A small subsea contractor works an ROV at remote seabed sites. Keeping a ship above it all the time costs too much. The contractor needs a battery-driven shuttle that swims a work-class ROV down to a seabed dock, locks on, feeds the ROV dock power and fibre through a tether, and later brings it home.

The ROV leaves upward and lands again from above, under water. If power or control fails in transit, the shuttle must come up unaided. Another ROV must be able to free a dead shuttle from the dock, and the ROV from the shuttle. Crews service it on a wet deck with hand tools.

It is a premium product, built to order, two a year. The maker has a general fabrication shop with welding, machining, sheet, composite, plastics and electronics benches. Foundries, forges, moulders and marine suppliers are within reach.

| Need | Target or limit |
|---|---|
| ROV | 2500 × 1500 mm, 3450 kg in air, neutral in water; hold-down ledges 350 mm above its skids |
| Dock posts | two, 60 mm, ball-nosed, 2600 mm apart; 25 mm cross holes 360 mm above the resting plane, the aft one slotted 12 mm longer |
| Dock receptacles | 3 kV and fibre, 115 mm each side of the centreline, 1100 mm ahead of the aft post |
| Landing error | 200 mm in any direction |
| Depth | 300 m |
| Length × width × height | 7 × 3.5 × 3.7 m |
| Mass without ROV | 6 t |
| Lift with ROV | ship's spreader, four upright legs, 25 mm pins; twice the static load |
| Supply | 264 V DC, as the owner's spares |
| Transit per charge | 6 km at 0.8 m/s |
| Tether | 27 mm; 120 m reach; 1.2 kN and 0.35 m/s |
| Recharge at dock | 36 h |

# The design

**What the brief turns into**

- Lift: 4.6 t of shuttle and 3.45 t of ROV make 8.05 t, or about 20 kN a leg, and 40 kN in a snatch.
- Depth: 1025 × 9.81 × 300 = 3.0 MPa.
- Transit: with about 5 m² of front and a drag coefficient of 1, 0.5 × 1025 × 5 × 0.8² = 1.6 kN.
- Tether: 1.2 kN at the full drum's 407 mm radius is 490 N m.

**Where the ROV rides**

1. *An open bay amidships, with buoyancy at both ends.* Slung underneath, the ROV would need dock posts longer by its own height. Under a roof of foam it could not leave upward. The bay holds 2514 × 1514 mm between eight chocks, which leaves 7 mm all round. The ROV stands on two HDPE runners.

2. *A welded truss of 6061-T6 tube.* Two 6 m main rails lie 2400 mm apart, and two keel rails 1360 mm apart. The main rails are 100 × 20 mm. Their welds see an estimated 50 MPa with the ROV aboard, still to be proved by test. A 5 mm wall has 34 cm³ of section modulus against 85, so the same moment would give about 125 MPa, over the 115 MPa of welded 6061. Four lugs turn toward the hook, so a sloping leg also pulls in their plane.

**Heavy low, light high**

3. *Lead batteries under oil.* Twenty-two 12 V, 120 Ah blocks give 264 V and 31.7 kWh. Dry batteries would need pressure hulls for 270 litres of blocks. Oil at sea pressure needs only a 4 mm aluminium tub, and 726 kg of blocks low down steadies the shuttle. Each lid has a pitched roof with a relief valve at its crown, where gas collects.

4. *Syntactic foam in four floats.* 3.57 m³ at 420 kg/m³ lifts 3.57 × (1025 − 420) = 2160 kg. Moulds would not pay at two a year, so 3 mm of glass and epoxy is laid on the foam itself. Forty-two lead slabs, 483 kg, set lift and trim.

**Keeping 3 MPa out of moving parts**

5. *Oil-filled drives, dry electronics.* A lip seal cannot hold 30 bar on a turning shaft, so thrusters, winch drive and latches are filled with oil held about 0.1 bar above the sea. Computers, converters and switchgear sit dry in two 280 mm barrels; each thruster's driver board lies in its oil. Hoop stress in the barrels' thinnest wall, 15 mm, is 3.0 × 140 / 15 = 28 MPa.

6. *Six thrusters with one kind of pod, two for each direction.* A frameless motor drives each 300 mm propeller directly, without a gearbox to wear. Shaft power is 30 N m × 105 rad/s = 3.1 kW. Thrust is estimated at 1 kN each for surge and heave, and about half of that for sway.

**Finding the dock, and leaving it dead**

7. *Two spun funnels with bored lock blocks.* A 600 mm mouth takes a 60 mm post up to 270 mm off centre. The aft block is slotted by 12 mm, so only the bow lock sets the place fore and aft. A self-locking screw drives each 24.7 mm bolt. Another ROV can wind it back by a paddle.

8. *A connector slide with 150 mm of stroke.* It lowers both plugs after the posts have lined up the shuttle. Lowered, they end 7 mm above the resting plane.

9. *Four swinging latch arms.* They reach 142 mm over the ROV's frame, 11 mm above its ledges. An M5 screw ties each arm to its hub and shears at 250 N m, so 250 / 0.28 = 0.9 kN at the eye opens a dead latch.

10. *An 81 kg drop weight on an electromagnet.* It falls when the current ends and frees about 690 N. Two sprung pins hold it on deck; sea pressure draws them.

**A neutral tether that will not pull itself off the drum**

11. *A winch with a level wind and a powered feeder.* A plain drum would let the weightless tether go slack and cross its turns. A tyred wheel keeps 10 N m / 62.5 mm = 160 N on it. The outlet trumpet has a 300 mm bend, the radius of the drum's core.

| Axis | Needed | Available |
|---|---|---|
| Propeller | 30 N m at 1000 rpm | 30 N m rated, 45 peak; double-row bearing takes the thrust |
| Drum | 490 N m, 65 more against the feeder's drag, and about 430 against friction half round the trumpet, with the ROV ahead | 7 N m × 105 = 735 N m before losses, 600 rated, which is too little; chain pull 600 / 0.182 = 3.3 kN of 42 |
| Feeder | 160 N | 160 N rated, 240 peak |
| Latch | arm's friction and silt, to be measured | 100 N m rated, 160 peak, below the shear screw |
| Lock, slide | bolt friction; mating force of two plugs, to be measured | 5 kN; 3 kN |

**Making two a year**

- Frame: tube, box and channel, sawn, coped with a hole saw and welded. Members stay straight, and closed ones have flood holes.
- Brackets, decks, winch cheeks and saddles: laser-cut plate, some of it then drilled in jigs.
- Hoop and guard: bent tube. Battery tubs, trays and hanger: bent sheet.
- Barrels, end caps, pod lids, drum hubs and nozzles: turned 6061-T6. In thruster tails, latch heads and the drive cap, spigot and seats are cut in one chucking.
- Shafts, spindles, safety pins and lock bolts: turned 316 stainless.
- Noses, heave caps, funnels and trumpet flare: spun 5052, so a mandrel replaces a press tool.
- Junction boxes: milled from block.
- Floats: 17 sawn and routed blocks, bonded, faired and skinned.
- Rollers, bushes and cable clamps: acetal.
- Two kinds of circuit board: one in each thruster, one for actuators.
- Bought: motors, reducer, brake, bearings, seals, chains, actuators, propellers, wet connectors, slip ring, tether, transformer, sensors, batteries, anodes and sling.

**Cables and hoses**

Power runs along the port side of the floor and signals along the starboard side. The 3 kV cables meet in an earthed box of their own. All loads at their peaks draw about 125 A, within the 150 A of fuses and contactors. The feeder's cable rolls in a loop as its carriage travels. Three 5-litre compensators feed packs, transformer and two of the three boxes through 12 mm hoses; the third box has a bladder of its own.

**Assembly and service**

1. Weld the side trusses; join them with cross tubes, beams and platforms; add brackets and winch cheeks. Proof-load the lugs.
2. Clamp in the compensators and the bow sway thruster, which the bow lock then covers. Fit locks, transformer, connector slide, weight release and latch posts.
3. Slide the battery packs in from the stern. They come out the same way.
4. Build the other thrusters, housings and winch drive on the bench, then clamp them in. Press the brake disc onto the bare winch motor before the motor meets its reducer.
5. Spool the tether on the drum. Fit drum, level wind and chains; set end float with shims.
6. Mount boxes and sensors, lay the cables, fill and bleed the oil. Only the thrusters are filled earlier, on the bench, tail up.
7. Hang the drop weight, fit floats and masts, and trim in water with the lead.

**Check against the brief**

| Target | Verdict |
|---|---|
| ROV fit | met, once the tether's end has moved from the bay's deck to the ROV: 7 mm play, arms 11 mm above the ledges |
| Dock posts and receptacles | sizes met; to be tested on a trial dock, since a bolt has only 0.3 mm of play in its cross hole; shims under the funnels, not in the model yet, or a thinner bolt must take up what welding leaves |
| Landing error 200 mm | on the dock met: 270 mm; ROV in its bay missed: the latch covers' flat tops start 802 − 750 = 52 mm beside it, so sloping guides over them, and wider chocks, must be drawn in |
| 300 m | to be tested; 28 MPa in the barrels |
| 7 × 3.5 × 3.7 m | met: 6.10 × 3.03 × 3.29 m, without the sling |
| 6 t | 4.6 t estimated; to be weighed |
| Twice the static lift | to be tested: about 100 MPa against 115 |
| 264 V | met: 22 × 12 V |
| 6 km at 0.8 m/s | to be tested: 2 kN of thrust against 1.6; about 7.4 kW for 2.1 h is 15 kWh |
| Reach 120 m | met: about 140 m with three turns left on the drum |
| 1.2 kN, 0.35 m/s | speed met: 0.41 m/s on the bare core; pull missed at rated torque: 1.48 kN on the full drum, less 0.16 for the feeder, is 1.32, and half a turn round the trumpet, with the ROV ahead, at a friction of about 0.2 leaves 1.32 / 1.87 = 0.71 kN; see the end |
| Recharge 36 h | to be tested: 31.7 / 1.5 / 0.85 = 25 h |
| Rising unaided | to be tested; see below |
| Freeing by another ROV | to be tested: paddles and shear screws; the connector slide has no override, so lifting off must draw its plugs, at a pull still to be measured; the tether has no release, so it must be cut, with the dock's 3 kV switched off first |
| Wet deck, hand tools | to be tried; a pack's blocks alone weigh 11 × 33 = 363 kg, so it also needs a hoist |
| Cost | not costed |

Weak spots still open:

- On the way down, the safety pins let the drop weight go only below about 40 m, an estimate. Above that, the shuttle relies on being trimmed slightly light. The water trial must set how light, with the ROV aboard, and a pressure test the depth at which the pins draw.
- Thrust has little margin over drag. A tow must settle before release whether larger thrusters are needed.
- The bow lock must come off before the bow sway thruster can.
- On its short sling the empty shuttle hangs about 2° bow down.
- The slip ring's elbow has 3 mm to the port float, and a hard side pull may use half of it; the float must be cut back there.
- Pressing the winch motor's shaft into the reducer may take 7 kN, which the reducer's maker must allow before it's ordered.

The model that follows still shows the 7 N m winch motor, which is too weak for the tether's pull, and a reducer whose 330 N m × 3 = 990 N m leaves no margin over the drum's need. Please don't release it for manufacture until a pull test of the tether half round a wet aluminium former has set the continuous torque needed, and a stronger motor and reducer have been chosen and drawn in, along with the ROV's landing guides, the wider chocks and the other changes named above.

design.py (build123d, millimetres) builds the pieces and their assembly, and ends with product, the parts list, where each made piece names the folder of its shop programs. Its other words: bodies: what moves as one, the first standing still; joins: how the copies of a body hold; joints: a tree, each at 0 in the pose drawn; stops: copies that meet at the end of a range; couples: gears, screws, belts and cables; springs: their two ends; cables: drawn only; order: each copy with the way it comes from, and how far; show: about six seconds of the product at work; carries: the load of its use; yearly: how many are made in a year; spec: the ratings, loads, sizes and flows of such a product; drives: what moves each axis; tools: tool points with their payload. Part 1 of 7:

FILE: design.py
"""A battery-driven shuttle that carries a work-class ROV to a dock on the seabed. x is forward, y to port, z up."""

import math
from collections import defaultdict, namedtuple
from functools import cache

from build123d import *


X, Y, Z = Vector(1, 0, 0), Vector(0, 1, 0), Vector(0, 0, 1)
SIDES = (-1, 1)  # starboard, port

# ---------------------------------------------------------------- holes and sections

PITCH = {3: 0.5, 4: 0.7, 5: 0.8, 6: 1, 8: 1.25, 10: 1.5, 12: 1.75, 16: 2, 20: 2.5}
CLEAR = {3: 3.4, 4: 4.5, 5: 5.5, 6: 6.6, 8: 9, 10: 11, 12: 13.5, 16: 17.5}
POINT = 0.3  # length of a drill's point, in diameters
PORT_D, PORT_PITCH, PORT_STEM = 16, 1.5, 16  # M16 x 1.5 port of a wet connector
POWER_PORT_D, POWER_STEM = 36, 20  # M36 x 1.5 port of a 3 kV connector


def bore(at, along, d, depth, **more):
    """A drilled hole; its full diameter reaches to depth."""
    return dict(at=tuple(at), along=tuple(along), d=d, depth=depth, **more)


def tapped(at, along, d, depth, through=None, pitch=None):
    """A thread that reaches to depth, in a hole that goes three pitches further, or through."""
    pitch = pitch or PITCH[d]
    return bore(at, along, round(d - pitch, 1), through or depth + 3 * pitch, tap=d, tap_depth=depth, pitch=pitch)


def port(at, along, through):
    return tapped(at, along, PORT_D, min(through, PORT_STEM + 4), through, PORT_PITCH)


def power_port(at, along, through=None):
    return tapped(at, along, POWER_PORT_D, through or POWER_STEM + 3, through, PORT_PITCH)


def ring(r, count, z=0, start=0, step=None):
    return [Vector(r, 0, z).rotate(Axis.Z, start + k * (step or 360 / count)) for k in range(count)]


def corners(a, b, z=0):
    return [Vector(i * a, k * b, z) for i in SIDES for k in SIDES]


def section(profile, plane=Plane.XZ):
    """The sketch through points (u, v) or (u, v, c): c chamfers that corner, and a negative c rounds it."""
    with BuildSketch(plane, mode=Mode.PRIVATE) as sketch:
        Polygon(*[p[:2] for p in profile], align=None)
        for u, v, c in (p for p in profile if len(p) > 2):
            corner = sketch.vertices().sort_by_distance((u, v, 0))[0]
            chamfer(corner, c) if c > 0 else fillet(corner, -c)
    return sketch.sketch


def stack(*steps, start=0, inside=0):
    """The profile of round steps (diameter, length) that stand on each other from z = start."""
    points, z = [(inside / 2, start)], start
    for d, length in steps:
        points += [(d / 2, z), (d / 2, z + length)]
        z += length
    return [*points, (inside / 2, z)]


@cache
def drill_shape(d, depth, tap, tap_depth, countersink):
    mouth = [(tap / 2, 0), (tap / 2, tap_depth)] + [(d / 2, tap_depth)] * (tap_depth < depth) if tap else [(countersink / 2, 0), (d / 2, (countersink - d) / 2)] if countersink else [(d / 2, 0)]
    with BuildPart(mode=Mode.PRIVATE) as tool:
        revolve(section([(0, 0), *mouth, (d / 2, depth), (0, depth + POINT * d * (d <= 25))]), Axis.Z)
    return tool.part.solid()


def drill(holes):
    """Cuts the holes from the piece that is being built."""
    if holes:
        add([drill_shape(h.get("ream", h["d"]), h["depth"], h.get("tap", 0), h.get("tap_depth", 0), h.get("countersink", 0)).moved(Plane(h["at"], z_dir=h["along"]).location) for h in holes], mode=Mode.SUBTRACT)


def turned(profile, holes=()):
    with BuildPart() as piece:
        revolve(section(profile), Axis.Z)
        drill(holes)
    return piece.part


def plate(outline, thickness, rounds=(), windows=(), holes=()):
    """A flat piece on z = 0: its outline, less round holes (x, y, d), windows and drilled holes."""
    with BuildPart() as piece:
        with BuildSketch():
            add(section(outline, Plane.XY))
            for x, y, d in rounds:
                with Locations((x, y)):
                    Circle(d / 2, mode=Mode.SUBTRACT)
            for window in windows:
                add(section(window, Plane.XY), mode=Mode.SUBTRACT)
        extrude(amount=thickness)
        drill(holes)
    return piece.part


def disc(d, thickness, rounds=(), holes=()):
    with BuildPart() as piece:
        with BuildSketch():
            Circle(d / 2)
            for x, y, hole in rounds:
                with Locations((x, y)):
                    Circle(hole / 2, mode=Mode.SUBTRACT)
        extrude(amount=thickness)
        drill(holes)
    return piece.part


def oblong(x0, y0, x1, y1, r=10):
    return [(x0, y0, -r), (x1, y0, -r), (x1, y1, -r), (x0, y1, -r)]


def cut_at(points, d):
    return [(p.X, p.Y, d) for p in points]


def folded(path, thickness, radius, width, holes=()):
    """Sheet that is bent along y: path is the middle of its thickness in (x, z)."""
    with BuildPart() as piece:
        with BuildSketch(Plane.XZ):
            with BuildLine():
                FilletPolyline(*path, radius=radius + thickness / 2)
            trace(line_width=thickness)
        extrude(amount=width / 2, both=True)
        drill(holes)
    return piece.part


def bent(path, d, wall, radius):
    """Tube that is bent through the corners of path."""
    with BuildPart() as piece:
        with BuildLine() as centre:
            FilletPolyline(*path, radius=radius)
        with BuildSketch(Plane(path[0], z_dir=Vector(path[1]) - Vector(path[0]))):
            Circle(d / 2)
            Circle(d / 2 - wall, mode=Mode.SUBTRACT)
        sweep(path=centre.line)
    return piece.part


def at(origin, z=Z, x=None):
    """The place whose z axis, and x axis if it matters, point those ways."""
    z = Vector(z)
    return Plane(origin=origin, z_dir=z, x_dir=x or (X if abs(z.X) < 1e-6 else Y if abs(z.Y) < 1e-6 else Z.cross(z))).location


# ---------------------------------------------------------------- standard parts

CAP_HEAD = {3: (5.5, 2.5), 4: (7, 3), 5: (8.5, 4), 6: (10, 5), 8: (13, 6), 10: (16, 8), 12: (18, 10), 16: (24, 14)}  # ISO 4762: head, key
HEXAGON = {4: (7, 2.8, 3.2), 6: (10, 4, 5.2), 8: (13, 5.3, 6.8), 10: (16, 6.4, 8.4), 12: (18, 7.5, 10.8), 16: (24, 10, 14.8), 20: (30, 12.5, 18)}  # across flats, head, nut
SUNK = 2.24  # ISO 10642 head, in diameters
WASHER = {6: (6.4, 12, 1.6)}  # ISO 7089
# Fasteners are A4 stainless; nuts have a nylon collar, and screws go into tapped holes with locking compound


def hex_socket(z, across, depth):
    add(Solid.extrude(Face(Wire.make_polygon(ring(across / math.sqrt(3), 6, z))), -depth * Z), mode=Mode.SUBTRACT)


def hexagon(z, across, height):
    add(Solid.extrude(Face(Wire.make_polygon(ring(across / math.sqrt(3), 6, z))), height * Z))


@cache
def make_screw(d, length):
    head, key = CAP_HEAD[d]
    with BuildPart() as screw:
        revolve(section([(0, -length), (d / 2, -length, 0.5), (d / 2, 0), (head / 2, 0), (head / 2, d, 0.5), (0, d)]), Axis.Z)
        hex_socket(d, key, 0.55 * d)
    return screw.part


@cache
def make_sunk_screw(d, length):
    with BuildPart() as screw:
        revolve(section([(0, -length), (d / 2, -length, 0.5), (d / 2, -(SUNK - 1) * d / 2), (SUNK * d / 2, 0), (0, 0)]), Axis.Z)
        hex_socket(0, CAP_HEAD[d][1] * 0.75, 0.4 * d)
    return screw.part


@cache
def make_set_screw(d, length):
    with BuildPart() as screw:
        revolve(section([(0, -length), (d / 2, -length, 0.6), (d / 2, 0), (0, 0)]), Axis.Z)
        hex_socket(0, d / 2, d / 2)
    return screw.part


@cache
def make_bolt(d, length):
    with BuildPart() as bolt:
        revolve(section([(0, -length), (d / 2, -length, 0.6), (d / 2, 0), (0, 0)]), Axis.Z)
        hexagon(0, *HEXAGON[d][:2])
    return bolt.part


@cache
def make_nut(d):
    """ISO 10511, with its nylon collar."""
    across, _, height = HEXAGON[d]
    top = height + max(0.3 * d, 1.8)
    with BuildPart() as nut:
        revolve(section([(0, height), (0.47 * across, height), (0.4 * across, top), (0, top)]), Axis.Z)
        hexagon(0, across, height)
        Cylinder(d / 2, 4 * d, mode=Mode.SUBTRACT)
    return nut.part


def make_washer(d):
    hole, outside, thickness = WASHER[d]
    return disc(outside, thickness, [(0, 0, hole)])


@cache
def make_rod(d, length):
    return turned([(0, -length), (d / 2, -length, 0.6), (d / 2, 0, 0.6), (0, 0)])


def make_o_ring(inside, cord):
    with BuildPart() as seal:
        with BuildSketch(Plane.XZ):
            with Locations(((inside + cord) / 2, 0)):
                RegularPolygon(cord / 2, 8)  # the bought ring's cord
        revolve(axis=Axis.Z)
    return seal.part


def journal(bearing):
    """The radius of a k6 seat for its inner ring."""
    return bearing[0] / 2 + 0.005


def raceway(d, outside, width, play=0):
    r = d / 2 + 0.16 * (outside - d) + play
    return [(r, 0.3 * width), (r - 1, 0.4 * width), (r - 1, 0.6 * width), (r, 0.7 * width)]


def make_inner_ring(d, outside, width):
    race = raceway(d, outside, width)
    return turned([(d / 2, 0, 0.5), (race[0][0], 0), *race, (race[0][0], width), (d / 2, width, 0.5)])


def make_outer_ring(d, outside, width):
    """With its balls and shields, which stand back from the faces."""
    race = raceway(d, outside, width, 0.05)
    r0, r1 = race[0][0], outside / 2 - 0.14 * (outside - d)
    return turned([(r0, 0.4), (r1, 0.4), (r1, 0), (outside / 2, 0, 0.5), (outside / 2, width, 0.5), (r1, width), (r1, width - 0.4), (r0, width - 0.4), *race[::-1]])


def make_lip_seal(d, outside, width):
    """DIN 3760 A; its open side is at the top."""
    r, h = d / 2, (outside - d) / 2
    case = [(r + a * h, b * width) for a, b in ((0.93, 0), (1, 0.1), (1, 0.9), (0.93, 1), (0.76, 1), (0.72, 0.28))]
    return turned(case + [(r + a * width, b * width) for a, b in ((0.3, 0.28), (0.36, 0.8), (0.23, 0.95), (0, 0.72), (0.22, 0))])


KEY, PINION_KEY, KEYWAY_OVER = (8, 7, 32, 4), (10, 8, 50, 5), 3.3  # DIN 6885 A for shafts of 22 to 30 and 30 to 38: width, height, length, depth in the shaft
KEY_W, KEY_H, KEY_L, KEY_SUNK = KEY


def key_shape(d, z, size=KEY):
    """The key as it lies at +x in a shaft of diameter d, its middle at z."""
    width, height, length, sunk = size
    with BuildPart(mode=Mode.PRIVATE) as key:
        with BuildSketch(Plane.YZ.offset(d / 2 - sunk)):
            with Locations((0, z)):
                SlotOverall(length, width, rotation=90)
        extrude(amount=height)
    return key.part


def make_key(size=KEY):
    return key_shape(2 * size[3], 0, size)


def keyway(d, z0, z1, width=KEY_W):
    """Cuts a hub's keyway at +x."""
    add(Solid.make_box(d / 2 + KEYWAY_OVER, width, z1 - z0, Plane((0, -width / 2, z0))), mode=Mode.SUBTRACT)


def shaft_clip(groove, thickness, band, lug, hole, gap):
    """DIN 471, as it sits in its groove."""
    inner = groove / 2
    with BuildPart() as clip:
        with BuildSketch():
            with Locations((0, band / 5)):
                Circle(inner + 0.8 * band)
            with Locations(*[(side * (gap / 2 + lug - 0.2), -inner - 0.6 * lug) for side in SIDES]):
                Circle(lug)
                Circle(hole / 2, mode=Mode.SUBTRACT)
            Circle(inner, mode=Mode.SUBTRACT)
            Rectangle(gap, 3 * inner, align=(Align.CENTER, Align.MAX), mode=Mode.SUBTRACT)
        extrude(amount=thickness)
    return clip.part


EYE_THREAD, EYE_SHANK, EYE_COLLAR, EYE_COLLAR_H, EYE_RING, EYE_H = 12, 20.5, 30, 10, (30, 54), 53  # DIN 580


def make_eye_bolt():
    wire = (EYE_RING[1] - EYE_RING[0]) / 2
    with BuildPart() as bolt:
        revolve(section([(0, -EYE_SHANK), (EYE_THREAD / 2, -EYE_SHANK, 1), (EYE_THREAD / 2, 0), (EYE_COLLAR / 2, 0), (EYE_COLLAR / 2, 0.45 * EYE_COLLAR_H), (0.28 * wire, EYE_COLLAR_H), (0, EYE_COLLAR_H)]), Axis.Z)
        with Locations((0, 0, EYE_H - EYE_RING[1] / 2)):
            Torus((EYE_RING[1] - wire) / 2, wire / 2, rotation=(90, 0, 0))
    return bolt.part


BLEED_D, BLEED_PITCH, BLEED_L = 10, 1, 8  # DIN 906; it lets the air out as the oil goes in


def bleed_hole(at, along, through):
    return tapped(at, along, BLEED_D, BLEED_L + 4, through, BLEED_PITCH)


def make_bleed_plug():
    return make_set_screw(BLEED_D, BLEED_L)


CONNECTOR_L = 62  # bulkhead with its keyed plug and locking sleeve
POWER_D, POWER_L = 56, 130  # the same for 3 kV
ELBOW_H, ELBOW_BOOT_D, ELBOW_BOOT_Z, ELBOW_L = 60, 30, 44, 90  # and with a right-angled plug
BLADDER_D, BLADDER_L = 60, 66
LATCH_COMPENSATOR_D, LATCH_COMPENSATOR_L = 80, 150  # it takes up an eighth of a latch post's 4.2 l


def make_wet_connector():
    with BuildPart() as connector:
        revolve(section([(0, -PORT_STEM), (PORT_D / 2, -PORT_STEM, 1), (PORT_D / 2, 0), (9, 0), (9, 14), (14, 14, 1), (14, 42, 2), (10.5, 42), (8, CONNECTOR_L), (0, CONNECTOR_L)]), Axis.Z)
        hexagon(0, 24, 10)
    return connector.part


def make_battery_connector():
    return make_wet_connector()


def power_bulkhead():
    return [(0, -POWER_STEM), (POWER_PORT_D / 2, -POWER_STEM, 1), (POWER_PORT_D / 2, 0), (POWER_D / 2, 0, 1), (POWER_D / 2, 12), (22, 12), (22, 18), (POWER_D / 2, 18, 1)]


def make_power_connector():
    return turned([*power_bulkhead(), (POWER_D / 2, 78, 3), (19, 78), (11, POWER_L), (0, POWER_L)])


def make_elbow_connector():
    with BuildPart() as elbow:
        revolve(section([*power_bulkhead(), (POWER_D / 2, ELBOW_H, 3), (0, ELBOW_H)]), Axis.Z)
        with BuildSketch(Plane.YZ):
            with Locations((0, ELBOW_BOOT_Z)):
                Circle(ELBOW_BOOT_D / 2)
        extrude(amount=ELBOW_L)
    return elbow.part


def make_fibre_connector():
    return make_wet_connector()


def make_hybrid_connector():
    return make_wet_connector()


# ring terminal for 6 mm2 and M6
EARTH_HOLE = 6.4  # hole in the palm
EARTH_B = 10  # palm width
EARTH_T = 1.7  # palm thickness
EARTH_L = 23  # length overall
EARTH_TUBE = 5.5  # tube diameter
EARTH_INNER = 3.8  # tube bore
EARTH_BARREL = 8  # tube length for the crimp
EARTH_WIRE_D, POTTING = 5, (-14, 28, 13, 14)  # out in the sea a lug lies under a cap of resin: its two ends, half width and height


def make_earth_lug():
    end = EARTH_L - EARTH_B / 2
    with BuildPart() as lug:
        with BuildSketch():
            Circle(EARTH_B / 2)
            with Locations((EARTH_B / 4, 0)):
                Rectangle(EARTH_B / 2 + 0.2, EARTH_B)
            Circle(EARTH_HOLE / 2, mode=Mode.SUBTRACT)
        extrude(amount=EARTH_T)
        with BuildSketch(Plane.YZ.offset(EARTH_B / 2)):  # the flat palm opens into the tube
            with Locations((0, EARTH_T / 2)):
                RectangleRounded(EARTH_B, EARTH_T, 0.2 * EARTH_T)
        with BuildSketch(Plane.YZ.offset(end - EARTH_BARREL)):
            with Locations((0, EARTH_TUBE / 2)):
                RectangleRounded(EARTH_TUBE, EARTH_TUBE, EARTH_TUBE / 2 - 0.02)  # as good as round
        loft()
        with BuildSketch(Plane.YZ.offset(end - EARTH_BARREL)):
            with Locations((0, EARTH_TUBE / 2)):
                Circle(EARTH_TUBE / 2)
        extrude(amount=EARTH_BARREL)
        with BuildSketch(Plane.YZ.offset(end)):
            with Locations((0, EARTH_TUBE / 2)):
                Circle(EARTH_INNER / 2)
        extrude(amount=-EARTH_BARREL, mode=Mode.SUBTRACT)
        with Locations((end - EARTH_BARREL + 1.3, 0, EARTH_TUBE)):
            Cylinder(0.8, EARTH_TUBE, mode=Mode.SUBTRACT)  # to see that the wire is home
    return lug.part


def make_bimetal_lug():
    return make_earth_lug()


def make_earth_potting():
    """It is cast round the lug, its screw and the end of the wire."""
    x0, x1, half, high = POTTING
    with BuildPart() as cap:
        extrude(section(oblong(x0, -half, x1, half, 8), Plane.XY), amount=high)
        fillet(cap.faces().sort_by(Axis.Z)[-1].edges(), 4)
        Cylinder(CAP_HEAD[6][0] / 2, EARTH_T + 6, align=(Align.CENTER, Align.CENTER, Align.MIN), mode=Mode.SUBTRACT)
        extrude(section(oblong(-1, -EARTH_B / 2 - 0.1, EARTH_L - EARTH_B / 2, EARTH_B / 2 + 0.1, 0.5), Plane.XY), amount=EARTH_TUBE, mode=Mode.SUBTRACT)
        drill([bore((x1, 0, EARTH_TUBE / 2), -X, EARTH_WIRE_D, x1 - EARTH_L + EARTH_B / 2 + 1)])
    return cap.part


def oil_reserve(d, length):
    with BuildPart() as reserve:
        revolve(section([(0, -PORT_STEM), (PORT_D / 2, -PORT_STEM, 1), (PORT_D / 2, 0), (9, 0), (9, 14), (d / 2, 14, 4), (d / 2, length, -14), (0, length)]), Axis.Z)
        hexagon(0, 24, 10)
    return reserve.part


def make_oil_bladder():
    return oil_reserve(BLADDER_D, BLADDER_L)


def make_latch_compensator():
    return oil_reserve(LATCH_COMPENSATOR_D, LATCH_COMPENSATOR_L)


# ---------------------------------------------------------------- frame

def tube(d, wall):
    return {"type": "tube", "d": d, "wall": wall}


def box(w, h, wall):
    return {"type": "box", "w": w, "h": h, "wall": wall, "r": 8}


MAIN_TUBE, RAIL_TUBE, POST_TUBE, BRACE_TUBE = tube(100, 20), tube(80, 5), tube(70, 5), tube(60, 5)  # the walls keep the welds under 50 MPa with the ROV aboard, so that they bear a snatch of 2.3 g
HEAVY_POST, HEAVY_BRACE = tube(POST_TUBE["d"], 10), tube(BRACE_TUBE["d"], 10)  # under the bow floats, and beside the fore lugs
PYLON_BOX = box(160, 60, 4)
DECK_BOX, BEARER_BOX = box(120, 80, 5), box(100, 60, 4)
FLOOR_CHANNEL = {"type": "channel", "w": 100, "h": 50, "wall": 6}
SHELF_CHANNEL = {"type": "channel", "w": 160, "h": 60, "wall": 5}
FLOOD_D, FLOOD_AT = 12, 150
COPE_PLAY = 0.1  # a cope to a main rail is this much wider a side, and seats on its crown
BEARER_FLOOD_AT, VENT_AT = 90, 20  # clear of the floats' pads, and close under the top of an upright box

# the four pairs of rails: from x, to x, y, z, tube
MAIN = (-3000, 3000, 1200, 900, MAIN_TUBE)
KEEL = (-2450, 2600, 680, 40, RAIL_TUBE)
BOW = (1570, 3000, 1040, 1380, RAIL_TUBE)
STERN = (-3030, -1470, 930, 1930, RAIL_TUBE)
MAIN_CROSS_X, KEEL_CROSS_X, BOW_CROSS_X, STERN_CROSS_X = (-2935, 2935), (-2380, 2535), (1650, 2935), (-2965, -1525)
BRACE_X = {"Stern rake": (-2830, -2340), "Brace A": (-1550, -2220), "Brace B": (-1420, -830), "Brace C": (190, -710),
           "Brace D": (300, 1130), "Brace E": (1630, 1250), "Brace F": (1760, 2430), "Bow rake": (2830, 2530)}  # x at the main rail, at the keel rail
BOW_POST_X, STERN_POST_X, STERN_STAY_X, PYLON_X = (1790, 2830), (-2810, -2860), (-940, -1650), -1820

DECK_Z, DECK_UNDER = MAIN[3] + DECK_BOX["h"] / 2, MAIN[3] - DECK_BOX["h"] / 2
DECK_HALF = DECK_BOX["w"] / 2
BAY_BEAM_X = [-1230 + 880 * k for k in range(4)]
STERN_BEAM_X, BOW_BEAM_X = (-2560, -1990), (1930, 2560)
FLOOR_Z, FLOOR_T, FLOOR_HALF = KEEL[3] + FLOOR_CHANNEL["h"] / 2, FLOOR_CHANNEL["wall"], FLOOR_CHANNEL["w"] / 2
DOCK_X, DOCK_SPAN, SLIDE_SPAN = (-1100, 1500), 350, 300  # the funnels, clear of the heave thrusters' jets, and the connector slide each lie between two floor beams
SOUNDER_BEAM_X, TRIM_BEAM_X = -1850, -2260
FLOOR_BEAM_X = sorted([SOUNDER_BEAM_X, *[x + side * span for x, span in ((DOCK_X[0], DOCK_SPAN), (0, SLIDE_SPAN), (DOCK_X[1], DOCK_SPAN)) for side in SIDES]])
FUNNEL_BOLT_Y, SLIDE_BOLT_Y, ANODE_Y = 60, 150, 540
KEELSON_Y, KEELSON_ENDS = 200, {"Short keelson": (DOCK_X[0] + DOCK_SPAN, -SLIDE_SPAN), "Keelson": (SLIDE_SPAN, DOCK_X[1] - DOCK_SPAN)}  # the floor beams that each lies between
HANGER_BOLT_X, TRANSFORMER_BOLT_X = 90, 250  # from the keelson's middle
# slabs of lead on the trim beam set the lift and the trim in the first water trial
TRIM_SLAB, TRIM_BOLT, TRIM_ROD_L, TRIM_Y, STERN_SLABS, KEELSON_SLABS = (380, 90, 30), 150, 330, (-400, 0, 400), 8, 9  # the slabs in each stack
BOW_RODS = ((1950, 2520), (520, 770))  # x and y of the floats' bolts
STERN_RODS = ((-2780, -2160), (230, 720))
ROD_D, SLEEVE = 16, tube(22, 2)
LOOM_Y, LOOM_CLAMP_X, LOOM_BOLT = 420, 30, 53  # the middle of the cables on the floor, and their clamps' bolts
PACK_X, PACK_Y, PACK_BOLT_X, PACK_BOLT_Y = 250, 690, 1000, 85  # middle of a battery pack, and its foot bolts from there
SHELF_L, SHELF_Z, SHELF_WEB = 2080, 480, PACK_BOLT_Y + 32
CRADLE_X = KEELSON_ENDS["Short keelson"][1], KEELSON_ENDS["Keelson"][1]


def on_rail(rail, x, side=1):
    return Vector(x, side * rail[2], rail[3])


def member(stock, length, copes=(0, 0), angle=90, lift=0, holes=(), flood=FLOOD_AT):
    """A length of stock along x. Its ends are coped to tubes of those diameters, which cross it at angle in the xy plane; flood is how far from them it floods."""
    way = X.rotate(Axis.Z, angle)
    reach = round((max(stock.get("d", 0), stock.get("w", 0)) + max(copes) * abs(way.X)) / way.Y + 10)
    high = stock.get("d") or stock["h"]
    plays = [COPE_PLAY * (d == MAIN_TUBE["d"]) for d in copes]
    saws = [bore(Vector(x, 0, lift) + end * play * way.cross(Z) - way * reach / 2, way, d + 2 * play, reach) for x, end, d, play in zip((0, length), SIDES, copes, plays) if d]
    floods = [bore((x, 0, high / 2), -Z, FLOOD_D, high) for x in (flood, length - flood)] if flood and stock["type"] in ("tube", "box") else []
    return {"stock": stock, "length": length, "holes": [*saws, *floods, *holes]}


def between(stock, rail, x, other, other_x):
    way = on_rail(other, other_x) - on_rail(rail, x)
    return member(stock, way.length, (rail[4]["d"], other[4]["d"]), way.get_angle(X))


def across(stock, rail, **more):
    return member(stock, 2 * rail[2], (rail[4]["d"],) * 2, **more)


def bearer(cross_x, rods):
    """A float's spacer passes its upper wall and stands on its lower one."""
    holes = [bore((x - cross_x[0], 0, end * BEARER_BOX["h"] / 2), -end * Z, d, BEARER_BOX["wall"]) for x in rods[0] for end, d in zip(SIDES, (CLEAR[ROD_D], SLEEVE["d"] + 1))]
    return member(BEARER_BOX, cross_x[1] - cross_x[0], (POST_TUBE["d"],) * 2, holes=holes, flood=BEARER_FLOOD_AT)


def web_holes(middle, offsets, d=10, aside=0):
    return [bore((middle + side * a, aside, 0), Z, CLEAR[d], FLOOR_T) for a in offsets for side in SIDES]


def keelson(name, bolts):
    length = KEELSON_ENDS[name][1] - KEELSON_ENDS[name][0] - 2 * FLOOR_HALF
    return member(FLOOR_CHANNEL, length, holes=web_holes(length / 2, bolts))


STERN_COLUMN_L, HANGER_L, LOG_HANGER_L = 890, 520, 400
MEMBERS = {
    **{name: member(rail[4], rail[1] - rail[0], flood=False) for name, rail in (("Main rail", MAIN), ("Keel rail", KEEL), ("Bow rail", BOW), ("Stern rail", STERN))},
    **{name: between(HEAVY_BRACE if name == "Brace D" else BRACE_TUBE, MAIN, top, KEEL, foot) for name, (top, foot) in BRACE_X.items()},
    "Bow post": between(HEAVY_POST, MAIN, 0, BOW, 0),
    "Stern post": between(POST_TUBE, MAIN, STERN_POST_X[0], STERN, STERN_POST_X[1]),
    "Stern stay": between(POST_TUBE, MAIN, STERN_STAY_X[0], STERN, STERN_STAY_X[1]),
    "Pylon": between(PYLON_BOX, MAIN, PYLON_X, STERN, PYLON_X),
    "Main cross tube": across(RAIL_TUBE, MAIN),
    "Keel cross tube": across(POST_TUBE, KEEL),
    "Bow cross tube": across(HEAVY_POST, BOW),
    "Stern cross tube": across(POST_TUBE, STERN),
    "Deck beam": across(DECK_BOX, MAIN),
    "Floor beam": across(FLOOR_CHANNEL, KEEL, lift=FLOOR_CHANNEL["h"] / 2, holes=web_holes(KEEL[2], (FUNNEL_BOLT_Y, SLIDE_BOLT_Y, ANODE_Y)) + web_holes(KEEL[2], (LOOM_Y - LOOM_BOLT, LOOM_Y + LOOM_BOLT), 8, LOOM_CLAMP_X)),
    "Trim beam": across(FLOOR_CHANNEL, KEEL, lift=FLOOR_CHANNEL["h"] / 2, holes=[hole for y in TRIM_Y for hole in web_holes(KEEL[2] + y, [TRIM_BOLT])]),
    "Keelson": keelson("Keelson", [TRANSFORMER_BOLT_X, TRIM_BOLT]),
    "Short keelson": keelson("Short keelson", [HANGER_BOLT_X]),
    "Bow bearer": bearer(BOW_CROSS_X, BOW_RODS),
    "Stern bearer": bearer(STERN_CROSS_X, STERN_RODS),
    "Battery shelf": member(SHELF_CHANNEL, SHELF_L, holes=[bore((SHELF_L / 2 + i * PACK_BOLT_X, k * SHELF_CHANNEL["w"] / 2, SHELF_WEB - PACK_BOLT_Y), -k * Y, CLEAR[12], SHELF_CHANNEL["wall"]) for i in SIDES for k in SIDES] + [bore((SHELF_L / 2, 0, 0), Z, CLEAR[10], SHELF_CHANNEL["wall"])]),
    "Stern column": member(DECK_BOX, STERN_COLUMN_L, flood=False),
    "Hanger": member(DECK_BOX, HANGER_L, flood=VENT_AT),
    "Log hanger": member(DECK_BOX, LOG_HANGER_L, flood=VENT_AT),
}


def make_member(name):
    stock = MEMBERS[name]["stock"]
    with BuildPart() as piece:
        with BuildSketch(Plane.YZ):
            if "d" in stock:
                Circle(stock["d"] / 2)
                if "wall" in stock:
                    Circle(stock["d"] / 2 - stock["wall"], mode=Mode.SUBTRACT)
            elif stock["type"] == "box":
                RectangleRounded(stock["w"], stock["h"], stock["r"])
                RectangleRounded(stock["w"] - 2 * stock["wall"], stock["h"] - 2 * stock["wall"], stock["r"] - stock["wall"], mode=Mode.SUBTRACT)
            else:
                Rectangle(stock["w"], stock["h"], align=(Align.CENTER, Align.MIN))
                if stock["type"] == "channel":
                    with Locations((0, stock["wall"])):
                        Rectangle(stock["w"] - 2 * stock["wall"], stock["h"], align=(Align.CENTER, Align.MIN), mode=Mode.SUBTRACT)
        extrude(amount=MEMBERS[name]["length"])
        drill(MEMBERS[name]["holes"])
    return piece.part


def make_main_rail():
    return make_member("Main rail")


def make_keel_rail():
    return make_member("Keel rail")


def make_bow_rail():
    return make_member("Bow rail")


def make_stern_rail():
    return make_member("Stern rail")


def make_stern_rake():
    return make_member("Stern rake")


def make_brace_a():
    return make_member("Brace A")


def make_brace_b():
    return make_member("Brace B")


def make_brace_c():
    return make_member("Brace C")


def make_brace_d():
    return make_member("Brace D")


def make_brace_e():
    return make_member("Brace E")


def make_brace_f():
    return make_member("Brace F")


def make_bow_rake():
    return make_member("Bow rake")


def make_bow_post():
    return make_member("Bow post")


def make_stern_post():
    return make_member("Stern post")


def make_stern_stay():
    return make_member("Stern stay")


def make_pylon():
    return make_member("Pylon")


def make_main_cross_tube():
    return make_member("Main cross tube")


def make_keel_cross_tube():
    return make_member("Keel cross tube")


def make_bow_cross_tube():
    return make_member("Bow cross tube")


def make_stern_cross_tube():
    return make_member("Stern cross tube")


def make_deck_beam():
    return make_member("Deck beam")


def make_floor_beam():
    return make_member("Floor beam")


def make_keelson():
    return make_member("Keelson")


def make_short_keelson():
    return make_member("Short keelson")


def make_trim_beam():
    return make_member("Trim beam")


def trim_layer(thickness):
    length, width, _ = TRIM_SLAB
    return plate(oblong(-length / 2, -width / 2, length / 2, width / 2), thickness, [(side * TRIM_BOLT, 0, CLEAR[10]) for side in SIDES])


def make_trim_weight():
    return trim_layer(TRIM_SLAB[2])


def make_trim_plate():
    """It spreads the nuts' load over the soft lead."""
    return trim_layer(BRACKET_T)


def make_bow_bearer():
    return make_member("Bow bearer")


def make_stern_bearer():
    return make_member("Stern bearer")


def make_battery_shelf():
    return make_member("Battery shelf")


def make_stern_column():
    return make_member("Stern column")


def make_hanger():
    return make_member("Hanger")


def make_log_hanger():
    return make_member("Log hanger")


def make_deck_stringer():
    return make_member("Deck stringer")


# guard hoop between the bay and the stern float; it stands on the first bay beam
HOOP_TUBE, HOOP_R, HOOP_Y, HOOP_FOOT_X, HOOP_KNEE_Z = BRACE_TUBE, 150, 465, -1250, 1140
HOOP_LEAN, HOOP_SHOULDER_Z, HOOP_TOP_Z, HOOP_TOP_Y = 9, 2600, 2770, 285


def hoop_x(z):
    return HOOP_FOOT_X - max(z - HOOP_KNEE_Z, 0) * math.tan(math.radians(HOOP_LEAN))


HOOP_HALF = [(HOOP_Y, DECK_Z), (HOOP_Y, HOOP_KNEE_Z), (HOOP_Y, HOOP_SHOULDER_Z), (HOOP_TOP_Y, HOOP_TOP_Z)]
HOOP_PATH = [Vector(hoop_x(z), side * y, z) for side in SIDES for y, z in HOOP_HALF[::-side]]
BRACKET_T, THICK_T = 10, 20
CLEAT_HALF = 28


def make_guard_hoop():
    return bent(HOOP_PATH, HOOP_TUBE["d"], HOOP_TUBE["wall"], HOOP_R)


def make_hoop_cleat():
    """Ties a leg of the hoop to the stern cross tube, whose axis is its origin."""
    leg = [hoop_x(STERN[3] + v) - HOOP_TUBE["d"] / 2 / math.cos(math.radians(HOOP_LEAN)) - STERN_CROSS_X[1] for v in (-CLEAT_HALF, CLEAT_HALF)]
    return plate([(0, -CLEAT_HALF), (leg[0], -CLEAT_HALF), (leg[1], CLEAT_HALF), (0, CLEAT_HALF)], BRACKET_T, [(0, 0, POST_TUBE["d"])])


# two flat stays run from the hoop's shoulders to the mast plate; each end is bolted to a welded tab
HOOP_STAY_Z, HOOP_STAY_END, HOOP_STAY_W, HOOP_STAY_T = 2510, (-2105, 45), 30, 8
TAB_W, TAB_REACH = 44, 38


def hoop_stay(side):
    """The places of its tabs on the hoop and on the mast plate: each has its hole at the origin and its foot toward -x."""
    leg, aft = Vector(hoop_x(HOOP_STAY_Z), side * HOOP_Y, HOOP_STAY_Z), Vector(HOOP_STAY_END[0], side * HOOP_STAY_END[1], STERN_TOP + MAST_PLATE_T + TAB_REACH)
    across = (aft - leg).cross(Z).normalized()
    away = across.cross(Z.rotate(Axis.Y, -HOOP_LEAN)).normalized() * -1
    return [at(p - across * HOOP_STAY_T / 2, across, way) for p, way in ((leg + away * (HOOP_TUBE["d"] / 2 + TAB_REACH), away), (aft, Z))]


def make_stay_tab():
    half = TAB_W / 2
    return plate([(-TAB_REACH, -half), (half, -half, 2 - half), (half, half, 2 - half), (-TAB_REACH, half)], HOOP_STAY_T, [(0, 0, CLEAR[10])])


def make_hoop_stay():
    fore, aft = hoop_stay(1)
    length = (aft.position - fore.position).length
    with BuildPart() as stay:
        with BuildSketch():
            with Locations((length / 2, 0)):
                SlotCenterToCenter(length, HOOP_STAY_W)
            with Locations((0, 0), (length, 0)):
                Circle(CLEAR[10] / 2, mode=Mode.SUBTRACT)
        extrude(amount=HOOP_STAY_T)
    return stay.part


# lifting lugs: upright collars on the main rails, each turned toward the hook, so that it is pulled in its own plane by a sloping leg or an upright one
LIFT_X = 70  # the hook hangs over the middle of the bay, as near as the trim allows to the centre of mass
LUG_X, LUG_T, LUG_R, LUG_EYE, LUG_EYE_R, LUG_CHEEK_T, SHACKLE_PIN = 650, THICK_T, 88, 125, 42, 6, 25
LUG_SKEW, LUG_LEAN = 26, 20  # from athwartships, and the eye from upright
LUG_PLAY = 0.35  # a lug slides along the rail, and is tacked where it bears in a lift
APEX = Vector(LIFT_X, 0, 2400)


def make_lug_cheek():
    return disc(2 * LUG_EYE_R - 16, LUG_CHEEK_T, [(0, 0, SHACKLE_PIN + 1)])


def lug_holes(hand):
    """The rail's way, aslant through the plate."""
    way, skew = Z.rotate(Axis.X, -hand * LUG_SKEW).rotate(Axis.Z, -LUG_LEAN), math.radians(LUG_SKEW)
    reach = round((LUG_T + MAIN_TUBE["d"] * math.sin(skew)) / math.cos(skew) + 10)
    return [bore(LUG_T / 2 * Z + LUG_PLAY * X.rotate(Axis.Z, -LUG_LEAN) - way * reach / 2, way, MAIN_TUBE["d"] + 2 * LUG_PLAY, reach)]


def lifting_lug(holes=()):
    with BuildPart() as lug:
        with BuildSketch():
            lean = math.asin((LUG_R - LUG_EYE_R) / LUG_EYE)
            root, eye = [Vector(x + r * math.sin(lean), r * math.cos(lean)) for x, r in ((0, LUG_R), (LUG_EYE, LUG_EYE_R))]
            Circle(LUG_R)
            Polygon((root.X, -root.Y), (eye.X, -eye.Y), eye, root, align=None)
            with Locations((LUG_EYE, 0)):
                Circle(LUG_EYE_R)
                Circle(SHACKLE_PIN / 2 + 0.5, mode=Mode.SUBTRACT)
        extrude(amount=LUG_T)
        drill(holes)
    return lug.part


def make_lifting_lug():
    return lifting_lug(lug_holes(1))


def make_left_lifting_lug():
    return lifting_lug(lug_holes(-1))


def lug_axes(end, side):
    """The lug's middle on the rail, the way to its eye, and the axis of its shackle's pin."""
    toward = (-side * Y).rotate(Axis.Z, -end * side * LUG_SKEW)
    pin = Z.cross(toward)
    return on_rail(MAIN, LIFT_X + end * LUG_X, side), Z.rotate(Axis((0, 0, 0), pin), LUG_LEAN), pin


# decks of the bay
DECK_X0, DECK_X1, DECK_Y, SIDE_DECK_Y, DECK_T = BAY_BEAM_X[0] + 25, BAY_BEAM_X[-1], 740, 1100, 4
LATCH_X, LATCH_Y, LATCH_HOLE, LATCH_BOLT_R = (-890, 1030), 930, 160, 105
RUNNER_Y, RUNNER_X0, RUNNER_L = 600, -1195, 2495  # over the bay beams, and on a stringer between each two
ROV, ROV_PLAY = (2500, 1500), 7  # eight chocks lead it in and hold it, with this play all round
CHOCK = [(0, 0), (75, 0), (75, 160, -8), (55, 160, -8), (0, 70, -30)]  # outward and up
POST_CHANNEL, POST_BEARER_OFF = {"type": "channel", "w": 80, "h": 40, "wall": 6}, 130  # two lie under each latch post, from beam to beam
STRINGER_L, STRINGER_SCREW = BAY_BEAM_X[1] - BAY_BEAM_X[0] - DECK_BOX["w"], 220
RUNNER_SCREW_X = [(a + b) / 2 + side * STRINGER_SCREW - RUNNER_X0 for a, b in zip(BAY_BEAM_X, BAY_BEAM_X[1:]) for side in SIDES]
RUNNER = {"type": "rect", "w": 100, "h": 25}
DRAIN_D, DRAINS = 90, [((a + b) / 2 + i * 130, k * 200) for a, b in zip(BAY_BEAM_X, BAY_BEAM_X[1:]) for i in (-2, 0, 2) for k in (-2, -1, 1, 2)]
BOLLARD_X, BOLLARD_BOLT_Y = 1230, 55  # where the tether's free end is parked
MEMBERS["Deck stringer"] = member(FLOOR_CHANNEL, STRINGER_L, holes=web_holes(STRINGER_L / 2, [STRINGER_SCREW]))
MEMBERS["Post bearer"] = member(POST_CHANNEL, STRINGER_L)
MEMBERS["Bay runner"] = member(RUNNER, RUNNER_L, holes=[bore((x, 0, RUNNER["h"]), -Z, CLEAR[10], RUNNER["h"], countersink=SUNK * 10) for x in RUNNER_SCREW_X])


def make_bay_runner():
    return make_member("Bay runner")


def make_post_bearer():
    return make_member("Post bearer")


def make_bay_chock():
    return plate(CHOCK, THICK_T)


def make_bay_deck():
    screws = [(RUNNER_X0 + x, side * RUNNER_Y, CLEAR[10]) for x in RUNNER_SCREW_X for side in SIDES] + [(BOLLARD_X, side * BOLLARD_BOLT_Y, CLEAR[10]) for side in SIDES]
    return plate(oblong(DECK_X0, -DECK_Y, DECK_X1, DECK_Y), DECK_T, [(x, y, DRAIN_D) for x, y in DRAINS] + screws)


def make_side_deck():
    """y is measured from the latch posts."""
    seats = [cut for x in LATCH_X for cut in [(x, 0, LATCH_HOLE), *cut_at([p + x * X for p in ring(LATCH_BOLT_R, 4)], CLEAR[12])]]
    vents = [(x, MAIN[2] - FLOOD_AT - LATCH_Y, FLOOD_D) for x in BAY_BEAM_X[1:-1]]
    return plate(oblong(DECK_X0, DECK_Y + 10 - LATCH_Y, DECK_X1, SIDE_DECK_Y - LATCH_Y), BRACKET_T, seats + vents)


CRADLE_FOOT, CRADLE_WINDOW = (400, 625), 110


def make_battery_cradle():
    """Stands on a floor beam and carries two shelves; drawn in y and z."""
    top, y0, y1 = SHELF_Z - SHELF_CHANNEL["w"], PACK_Y - SHELF_WEB - 10, PACK_Y + SHELF_WEB - 5
    return plate([(CRADLE_FOOT[0] + 60, FLOOR_Z), (CRADLE_FOOT[1], FLOOR_Z), (y1, top - 15), (y1, top), (y0, top)], THICK_T, [((CRADLE_FOOT[1] + y0) / 2 + 25, top - 110, CRADLE_WINDOW)])


# split saddles: the bore's axis is the origin, and the foot is welded to the frame
POD_D, HOUSING_D = 170, 280  # thrusters, winch drive and compensators; electronics housings
SADDLE_T, SADDLE_H, SADDLE_FOOT, SADDLE_GAP, SADDLE_BAND, SADDLE_EAR, SADDLE_SCREW = THICK_T, 185, 100, 1, 15, 25, 23
SADDLE_NECK, SADDLE_LUG = 40, 34  # a thruster's saddle is a half ring on a neck, which leaves three quarters of its inflow open
# the winch drive stands on two bolted seats; shims between them set its chain, and come out as it wears
SEAT, SEAT_T, SEAT_BOLTS, SHIM_T, SHIMS = (100, 130), 12, corners(82, 55), 2, 3
SEAT_H = 2 * SEAT_T + SHIMS * SHIM_T


def saddle_screws(d):
    return [Vector(side * (d / 2 + SADDLE_SCREW), 0, SADDLE_T / 2) for side in SIDES]


def saddle_holes(d):
    return [tapped(p - SADDLE_GAP * Y, -Y, 10, 22) for p in saddle_screws(d)]


def cap_holes(d):
    return [bore(p + (SADDLE_GAP + SADDLE_EAR) * Y, -Y, CLEAR[10], SADDLE_EAR) for p in saddle_screws(d)]


def saddle(d, height=SADDLE_H):
    half = [(SADDLE_FOOT / 2, -height), (SADDLE_FOOT / 2 + d / 8, 30 - height, -30), (d / 2 + SADDLE_SCREW + 16, -d / 4, -30), (d / 2 + SADDLE_SCREW + 16, -SADDLE_GAP)]
    return plate(half + [(-p[0], *p[1:]) for p in half[::-1]], SADDLE_T, [(0, 0, d)], holes=saddle_holes(d))


def saddle_cap(d):
    with BuildPart() as cap:
        with BuildSketch():
            Circle(d / 2 + SADDLE_BAND)
            Rectangle(d + 2 * SADDLE_SCREW + 32, 2 * (SADDLE_GAP + SADDLE_EAR))
            Circle(d / 2, mode=Mode.SUBTRACT)
            split(bisect_by=Plane.XZ.offset(-SADDLE_GAP), keep=Keep.BOTTOM)
        extrude(amount=SADDLE_T)
        drill(cap_holes(d))
    return cap.part


def make_pod_saddle():
    half = [(SADDLE_FOOT / 2, -SADDLE_H), (SADDLE_NECK / 2, 40 - SADDLE_H, -30), (SADDLE_NECK / 2, 0)]
    with BuildPart() as piece:
        with BuildSketch():
            Circle(POD_D / 2 + SADDLE_BAND)
            Rectangle(POD_D + 2 * SADDLE_SCREW + 32, 2 * (SADDLE_GAP + SADDLE_LUG))
            add(section(half + [(-p[0], *p[1:]) for p in half[::-1]], Plane.XY))
            Circle(POD_D / 2, mode=Mode.SUBTRACT)
            split(bisect_by=Plane.XZ.offset(SADDLE_GAP))
        extrude(amount=SADDLE_T)
        drill(saddle_holes(POD_D))
    return piece.part


def make_drive_saddle():
    return saddle(POD_D, SADDLE_H - SEAT_H)


def make_drive_seat():
    return plate(oblong(-SEAT[0], -SEAT[1], *SEAT), SEAT_T, cut_at(SEAT_BOLTS, CLEAR[12]))


def make_drive_shim():
    """Its two slots let it slide out past the slackened bolts."""
    (a, b), (x, y, _), half = SEAT, SEAT_BOLTS[-1], CLEAR[12] / 2
    slots = [p for k in SIDES for p in ((a, k * y - half), (-x - half, k * y - half, -6), (-x - half, k * y + half, -6), (a, k * y + half))]
    return plate([(-a, -b, -10), (a, -b, -10), *slots, (a, b, -10), (-a, b, -10)], SHIM_T)


def make_pod_cap():
    return saddle_cap(POD_D)


def make_housing_saddle():
    return saddle(HOUSING_D)


def make_housing_strap():
    return saddle_cap(HOUSING_D)


# the surge thrusters hang from a shelf outside each pylon
SURGE = Vector(-1700, 1340, 1610)  # front face of the port pod
SURGE_SHELF_Z, SURGE_SHELF = SURGE.Z + SADDLE_H, (-2030, 1010, -1690, 1420)
GUSSET_H = 70


def pylon_y(z):
    return MAIN[2] + (STERN[2] - MAIN[2]) * (z - MAIN[3]) / (STERN[3] - MAIN[3])


def make_surge_shelf():
    x0, y0, x1, y1 = SURGE_SHELF
    return plate(oblong(x0, (y0 - y1) / 2, x1, (y1 - y0) / 2, 40), BRACKET_T)


def make_surge_gusset():
    """Lies against the pylon's edge and on the shelf; drawn in y and z."""
    low, y1 = SURGE_SHELF_Z + BRACKET_T, SURGE_SHELF[3] - 45
    return plate([(pylon_y(low) - 12, low), (y1, low), (y1, low + 15), (pylon_y(low) + 30, low + GUSSET_H), (pylon_y(low + GUSSET_H) - 12, low + GUSSET_H)], BRACKET_T)


# small shelves: an instrument stands on one, or hangs under it, with two screws; its axis is the origin
INSTRUMENT_REACH, INSTRUMENT_W, INSTRUMENT_HOLE, INSTRUMENT_SCREW = 200, 140, 64, 50
BOX_SHELF_L, BOX_SHELF_W, BOX_FEET, FRAME_EARTH = 560, 220, (125, 59), Vector(-200, 0, BRACKET_T)
BOX_SHELF_HOLES = [tapped(FRAME_EARTH, -Z, 6, BRACKET_T, BRACKET_T)]
FENDER_ROD = (2810, sum(BOW_RODS[1]) / 2)


def make_instrument_shelf():
    return plate(oblong(-INSTRUMENT_W / 2, -INSTRUMENT_W / 2, INSTRUMENT_REACH, INSTRUMENT_W / 2, 20), BRACKET_T, [(0, 0, INSTRUMENT_HOLE), *[(0, side * INSTRUMENT_SCREW, CLEAR[8]) for side in SIDES]])

# the Doppler log hangs on a bolted arm, where its four beams pass inside the keel's tubes; the arm comes off to let a housing out
LOG = Vector(2320, -350, DECK_UNDER - LOG_HANGER_L - 2 * BRACKET_T)
LOG_REACH, LOG_FOOT, LOG_BOLTS = BOW_BEAM_X[1] - LOG.X, (55, 105), corners(30, 85)


def make_log_foot():
    return plate(oblong(-LOG_FOOT[0], -LOG_FOOT[1], *LOG_FOOT), BRACKET_T, cut_at(LOG_BOLTS, CLEAR[10]))


def make_log_arm():
    holes = [(0, 0, INSTRUMENT_HOLE), *[(0, side * INSTRUMENT_SCREW, CLEAR[8]) for side in SIDES], *cut_at([p + LOG_REACH * X for p in LOG_BOLTS], CLEAR[10])]
    return plate(oblong(-INSTRUMENT_W / 2, -LOG_FOOT[1], LOG_REACH + LOG_FOOT[0], LOG_FOOT[1], 20), BRACKET_T, holes)


def make_box_shelf():
    return plate(oblong(-BOX_SHELF_L / 2, -BOX_SHELF_W / 2, BOX_SHELF_L / 2, BOX_SHELF_W / 2), BRACKET_T, cut_at(corners(*BOX_FEET), CLEAR[8]), holes=BOX_SHELF_HOLES)


LOOM_WINDOW, LOOM_BAND, LOOM_EAR = (70, 35), 8, 15
LOOM_CLAMP_HOLES = [bore((side * LOOM_BOLT, LOOM_EAR, THICK_T / 2), -Y, CLEAR[8], LOOM_EAR) for side in SIDES]


def make_loom_clamp():
    """A bridge over the cables on a floor beam; drawn in y and z."""
    u, v = LOOM_WINDOW[0] / 2, LOOM_WINDOW[1]
    half = [(u, v, -5), (u, 0), (LOOM_BOLT + 12, 0), (LOOM_BOLT + 12, LOOM_EAR), (u + LOOM_BAND, LOOM_EAR), (u + LOOM_BAND, v + LOOM_BAND, -10)]
    return plate(half + [(-p[0], *p[1:]) for p in half[::-1]], THICK_T, holes=LOOM_CLAMP_HOLES)


def make_fender_shelf():
    return plate(oblong(BOW_BEAM_X[1] - FENDER_ROD[0], -60, MAIN_CROSS_X[1] + 10 - FENDER_ROD[0], 60), BRACKET_T, [(0, 0, CLEAR[ROD_D])])


# ---------------------------------------------------------------- floats
# Each is a core of sawn and routed blocks of syntactic foam, bonded with epoxy and faired, in a seamless skin of glass cloth and epoxy that is laid up on the core itself.
# Bolts from below draw its bonded inserts down on spacers, and so squeeze the rubber pads that it stands on

SKIN, BOND = 3, 0.2  # the laminate, and the resin under it
FAIRING, HOLLOW_FAIRING = 6, 30  # the blocks are routed in flats; putty about so deep rounds them off, and lines the stern's hollow
PAD_D, PAD_T, PAD_FREE = 90, 15, 17  # a pad is squeezed from 17 to 15
INSERT_D, INSERT_L, INSERT_THREAD, INSERT_GROOVES, INSERT_GROOVE = 50, 110, 40, (25, 55, 85), (44, 12)  # the resin keys into grooves of this diameter and width
INSERT_SEAT = INSERT_D + BOND
FLOAT_WASHER_D, FLOAT_WASHER_T = 80, BRACKET_T  # under a bearer it carries the bolt's pull out to the side walls
BOW_FLOAT_Z = BOW[3] + BEARER_BOX["h"] / 2 + PAD_T
STERN_FLOAT_Z = STERN[3] + BEARER_BOX["h"] / 2 + PAD_T
FENDER_Z = DECK_Z + BRACKET_T + PAD_T
BOW_TOP, STERN_TOP, FENDER_TOP = 2730, 2730, 1330
BOW_EDGE_R, STERN_EDGE_R, FENDER_EDGE_R, FOOT_TUCK = 75, 150, 35, 50  # the sides curve in under the foot by so many degrees
BOW_NOSE, BOW_SWEEP = Vector(3030, 375), 12  # a bow float's front turns back by this angle from its inner edge
# outlines from the side (x, z) and from ahead (y, z), with their corner radii; they run on below the foot
BOW_FRONT = [(1200, 1200), (BOW_NOSE.X, 1200), (2980, 2225, -900), (2260, BOW_TOP, -400), (1200, BOW_TOP)]
BOW_BACK = [(1650, 1200), (3200, 1200), (3200, BOW_TOP), (1675, BOW_TOP, -170)]
BOW_END = [(BOW_NOSE.Y, 1200), (1025, 1200), (975, 2360, -800), (680, 2950), (BOW_NOSE.Y, 2950)]
STERN_SIDE = [(-3045, 1700), (-1470, 1700), (-1725, 2520, -300), (-1920, STERN_TOP, -300), (-3110, STERN_TOP)]
STERN_END = [(-940, 1700), (940, 1700), (940, 2900), (-940, 2900)]
STERN_HOLLOW = [(-2280, 0, -300), (-1380, -520), (-1380, 520)]  # from above: the heave thruster draws through it
FENDER_SIDE = [(2690, 800), (2975, 800), (2935, FENDER_TOP), (2690, FENDER_TOP)]
FENDER_END = [(-1165, 800), (1165, 800), (960, 1450), (-960, 1450)]
SWEPT = Plane(Pos(BOW_NOSE) * Rot(0, 0, BOW_SWEEP) * Pos(-BOW_NOSE) * Plane.XZ.location)
MAST_X, POSITIONING_X, BEACON_Y, FOOT_BOLT_X, FOOT_BOLT_Y = -2880, -2510, 550, (1965, 2055), -32
WELLS, WELL, HEAD_ROOM = {"Stern": (MAST_X, POSITIONING_X)}, (130, 60), 16  # the masts' cables rise through the float


def grid(xs, ys):
    return [Vector(x, y) for x in xs for y in ys]


def both(*ys):
    return [side * y for side in SIDES for y in ys]


# views, edge radius, foot, top, and the inserts in the foot and in the top; the bow float is the port one
Float = namedtuple("Float", "views edge_r foot top below above")
FLOATS = {"Bow": Float([(BOW_FRONT, SWEPT), (BOW_BACK, Plane.XZ), (BOW_END, Plane.YZ)], BOW_EDGE_R, BOW_FLOAT_Z, BOW_TOP, grid(*BOW_RODS), grid(FOOT_BOLT_X, [BEACON_Y + FOOT_BOLT_Y])),
          "Stern": Float([(STERN_SIDE, Plane.XZ), (STERN_END, Plane.YZ)], STERN_EDGE_R, STERN_FLOAT_Z, STERN_TOP, grid(STERN_RODS[0], both(*STERN_RODS[1])), grid(STERN_RODS[0], both(STERN_RODS[1][0]))),
          "Fender": Float([(FENDER_SIDE, Plane.XZ), (FENDER_END, Plane.YZ)], FENDER_EDGE_R, FENDER_Z, FENDER_TOP, grid(FENDER_ROD[:1], both(FENDER_ROD[1])), [])}
SKINS = {"Port bow skin": ("Bow", 1), "Starboard bow skin": ("Bow", -1), "Stern skin": ("Stern", 1), "Fender skin": ("Fender", 1)}
# the cores are jointed so that each block fits the router's table: its float, and its limits in x, y and z
FAR, BOW_JOINT_X, BOW_JOINT_Z, STERN_JOINT_X, STERN_JOINT_Y, FENDER_JOINT_Y = 4000, 2300, 2080, -2330, 190, 500
WHOLE = (-FAR, FAR)
BLOCKS = {"Middle fender foam": (("Fender", 1), (WHOLE, (-FENDER_JOINT_Y, FENDER_JOINT_Y), WHOLE))}
for side, word in zip(SIDES, ("Starboard", "Port")):
    BLOCKS[f"{word} fender foam"] = ("Fender", 1), (WHOLE, sorted((side * FENDER_JOINT_Y, side * FAR)), WHOLE)
    BLOCKS[f"{word} stern middle foam"] = ("Stern", 1), ((STERN_JOINT_X, FAR), sorted((0, side * STERN_JOINT_Y)), WHOLE)
    for end, part in zip(WHOLE, ("aft", "fore")):
        BLOCKS[f"{word} stern {part} foam"] = ("Stern", 1), (sorted((STERN_JOINT_X, end)), sorted((side * STERN_JOINT_Y * (end > 0), side * FAR)), WHOLE)
        for level, tier in zip(WHOLE, ("lower", "upper")):
            BLOCKS[f"{word} bow {tier} {part} foam"] = ("Bow", side), (sorted((BOW_JOINT_X, end)), WHOLE, sorted((BOW_JOINT_Z, level)))


@cache
def float_body(kind, side, wall=0, lining=0):
    """A float as one solid, less a wall all round and a lining in its hollow."""
    if side < 0:
        return mirror(float_body(kind, 1, wall, lining), Plane.XZ)
    shape = FLOATS[kind]
    with BuildPart() as body:
        for k, (view, plane) in enumerate(shape.views):
            with BuildSketch(plane):
                add(section(view, Plane.XY))
                offset(amount=-shape.edge_r)
            extrude(amount=FAR, both=True, mode=Mode.INTERSECT if k else Mode.ADD)
        if kind == "Stern":
            with BuildSketch():
                add(section(STERN_HOLLOW, Plane.XY))
                offset(amount=shape.edge_r + lining)
            extrude(amount=FAR, mode=Mode.SUBTRACT)
        split(bisect_by=Plane.XY.offset(shape.foot + shape.edge_r * math.sin(math.radians(FOOT_TUCK))))
        offset(amount=shape.edge_r - wall, kind=Kind.ARC)
        split(bisect_by=Plane.XY.offset(shape.foot + wall))
    return body.part


def insert_places(kind, side):
    """Each insert lies flush with the skin, and its z runs into the foam."""
    shape = FLOATS[kind]
    return [at((p.X, side * p.Y, z), way) for points, z, way in ((shape.below, shape.foot, Z), (shape.above, shape.top, -Z)) for p in points]


def skin_holes(kind, side):
    """They open the inserts and the cable wells, and clear the heads of the positioning head's screws."""
    shape = FLOATS[kind]
    holes = [bore(place.position, place.z_axis.direction, INSERT_SEAT, 2 * SKIN) for place in insert_places(kind, side)]
    if kind in WELLS:
        holes += [bore((x, 0, z), way, INSERT_SEAT, 2 * SKIN) for x in WELLS[kind] for z, way in ((shape.foot, Z), (shape.top, -Z))]
        holes += [bore((POSITIONING_X + end * INSTRUMENT_SCREW, 0, shape.top), -Z, HEAD_ROOM, 2 * SKIN) for end in SIDES]
    return holes


def make_float_skin(name):
    with BuildPart() as skin:
        add(float_body(*SKINS[name]))
        add(float_body(*SKINS[name], SKIN), mode=Mode.SUBTRACT)
        drill(skin_holes(*SKINS[name]))
    return skin.part


def flats(edge):
    """The corners between as few flats as follow the edge."""
    turn = sum(math.radians((edge % end).get_angle(edge % 0.5)) for end in (0, 1))
    count = math.ceil(math.sqrt(edge.length * turn / (8 * FAIRING)))
    return [edge @ (k / count) for k in range(1, count)]


def trim_to(limits):
    with Locations(tuple((a + b) / 2 for a, b in limits)):
        Box(*[b - a for a, b in limits], mode=Mode.INTERSECT)


def foam_shape(name):
    core, limits = BLOCKS[name]
    with BuildPart() as faired:
        add(float_body(*core, SKIN + BOND, HOLLOW_FAIRING))
        trim_to((WHOLE, limits[1], WHOLE))
    with BuildPart() as block:
        ConvexPolyhedron([*faired.vertices(), *[p for edge in faired.edges() for p in flats(edge)]])
        trim_to((limits[0], WHOLE, limits[2]))
    return block.part


def make_foam_block(name):
    kind, side = BLOCKS[name][0]
    with BuildPart() as block:
        add(foam_shape(name))
        with Locations(*insert_places(kind, side)):
            Cylinder(INSERT_SEAT / 2, 2 * INSERT_L, mode=Mode.SUBTRACT)
        for x in WELLS.get(kind, ()):
            with Locations((x, 0)):
                Box(*WELL, 2 * FAR, mode=Mode.SUBTRACT)
    return block.part


FLOAT_INSERT = [(0, 0), (INSERT_D / 2, 0, 0.5), *[(d / 2, z + up) for z in INSERT_GROOVES for d, up in ((INSERT_D, 0), (INSERT_GROOVE[0], 0), INSERT_GROOVE, (INSERT_D, INSERT_GROOVE[1]))], (INSERT_D / 2, INSERT_L, 1), (0, INSERT_L)]
FLOAT_INSERT_HOLES = [tapped((0, 0, 0), Z, ROD_D, INSERT_THREAD)]
SPACER_L = {"Fender": PAD_T, **dict.fromkeys(("Bow", "Stern"), PAD_T + BEARER_BOX["h"] - BEARER_BOX["wall"])}
MEMBERS.update({f"Sleeve {length}": member(SLEEVE, length, flood=False) for length in SPACER_L.values()})


def make_float_insert():
    return turned(FLOAT_INSERT, FLOAT_INSERT_HOLES)


def make_sleeve(length):
    return make_member(f"Sleeve {length}")


def make_float_pad():
    return disc(PAD_D, PAD_FREE, [(0, 0, SLEEVE["d"] + 0.5)])


def make_float_washer():
    return disc(FLOAT_WASHER_D, FLOAT_WASHER_T, [(0, 0, CLEAR[ROD_D])])


# ---------------------------------------------------------------- thruster
# An oil-filled pod with a direct drive. It is filled through the lid, tail up

POD_R, POD_BORE_R, POD_L, POD_SCREW_R, POD_SCREWS = POD_D / 2, 70, 231, 77.5, 6
POD_SADDLES = (45, 170)
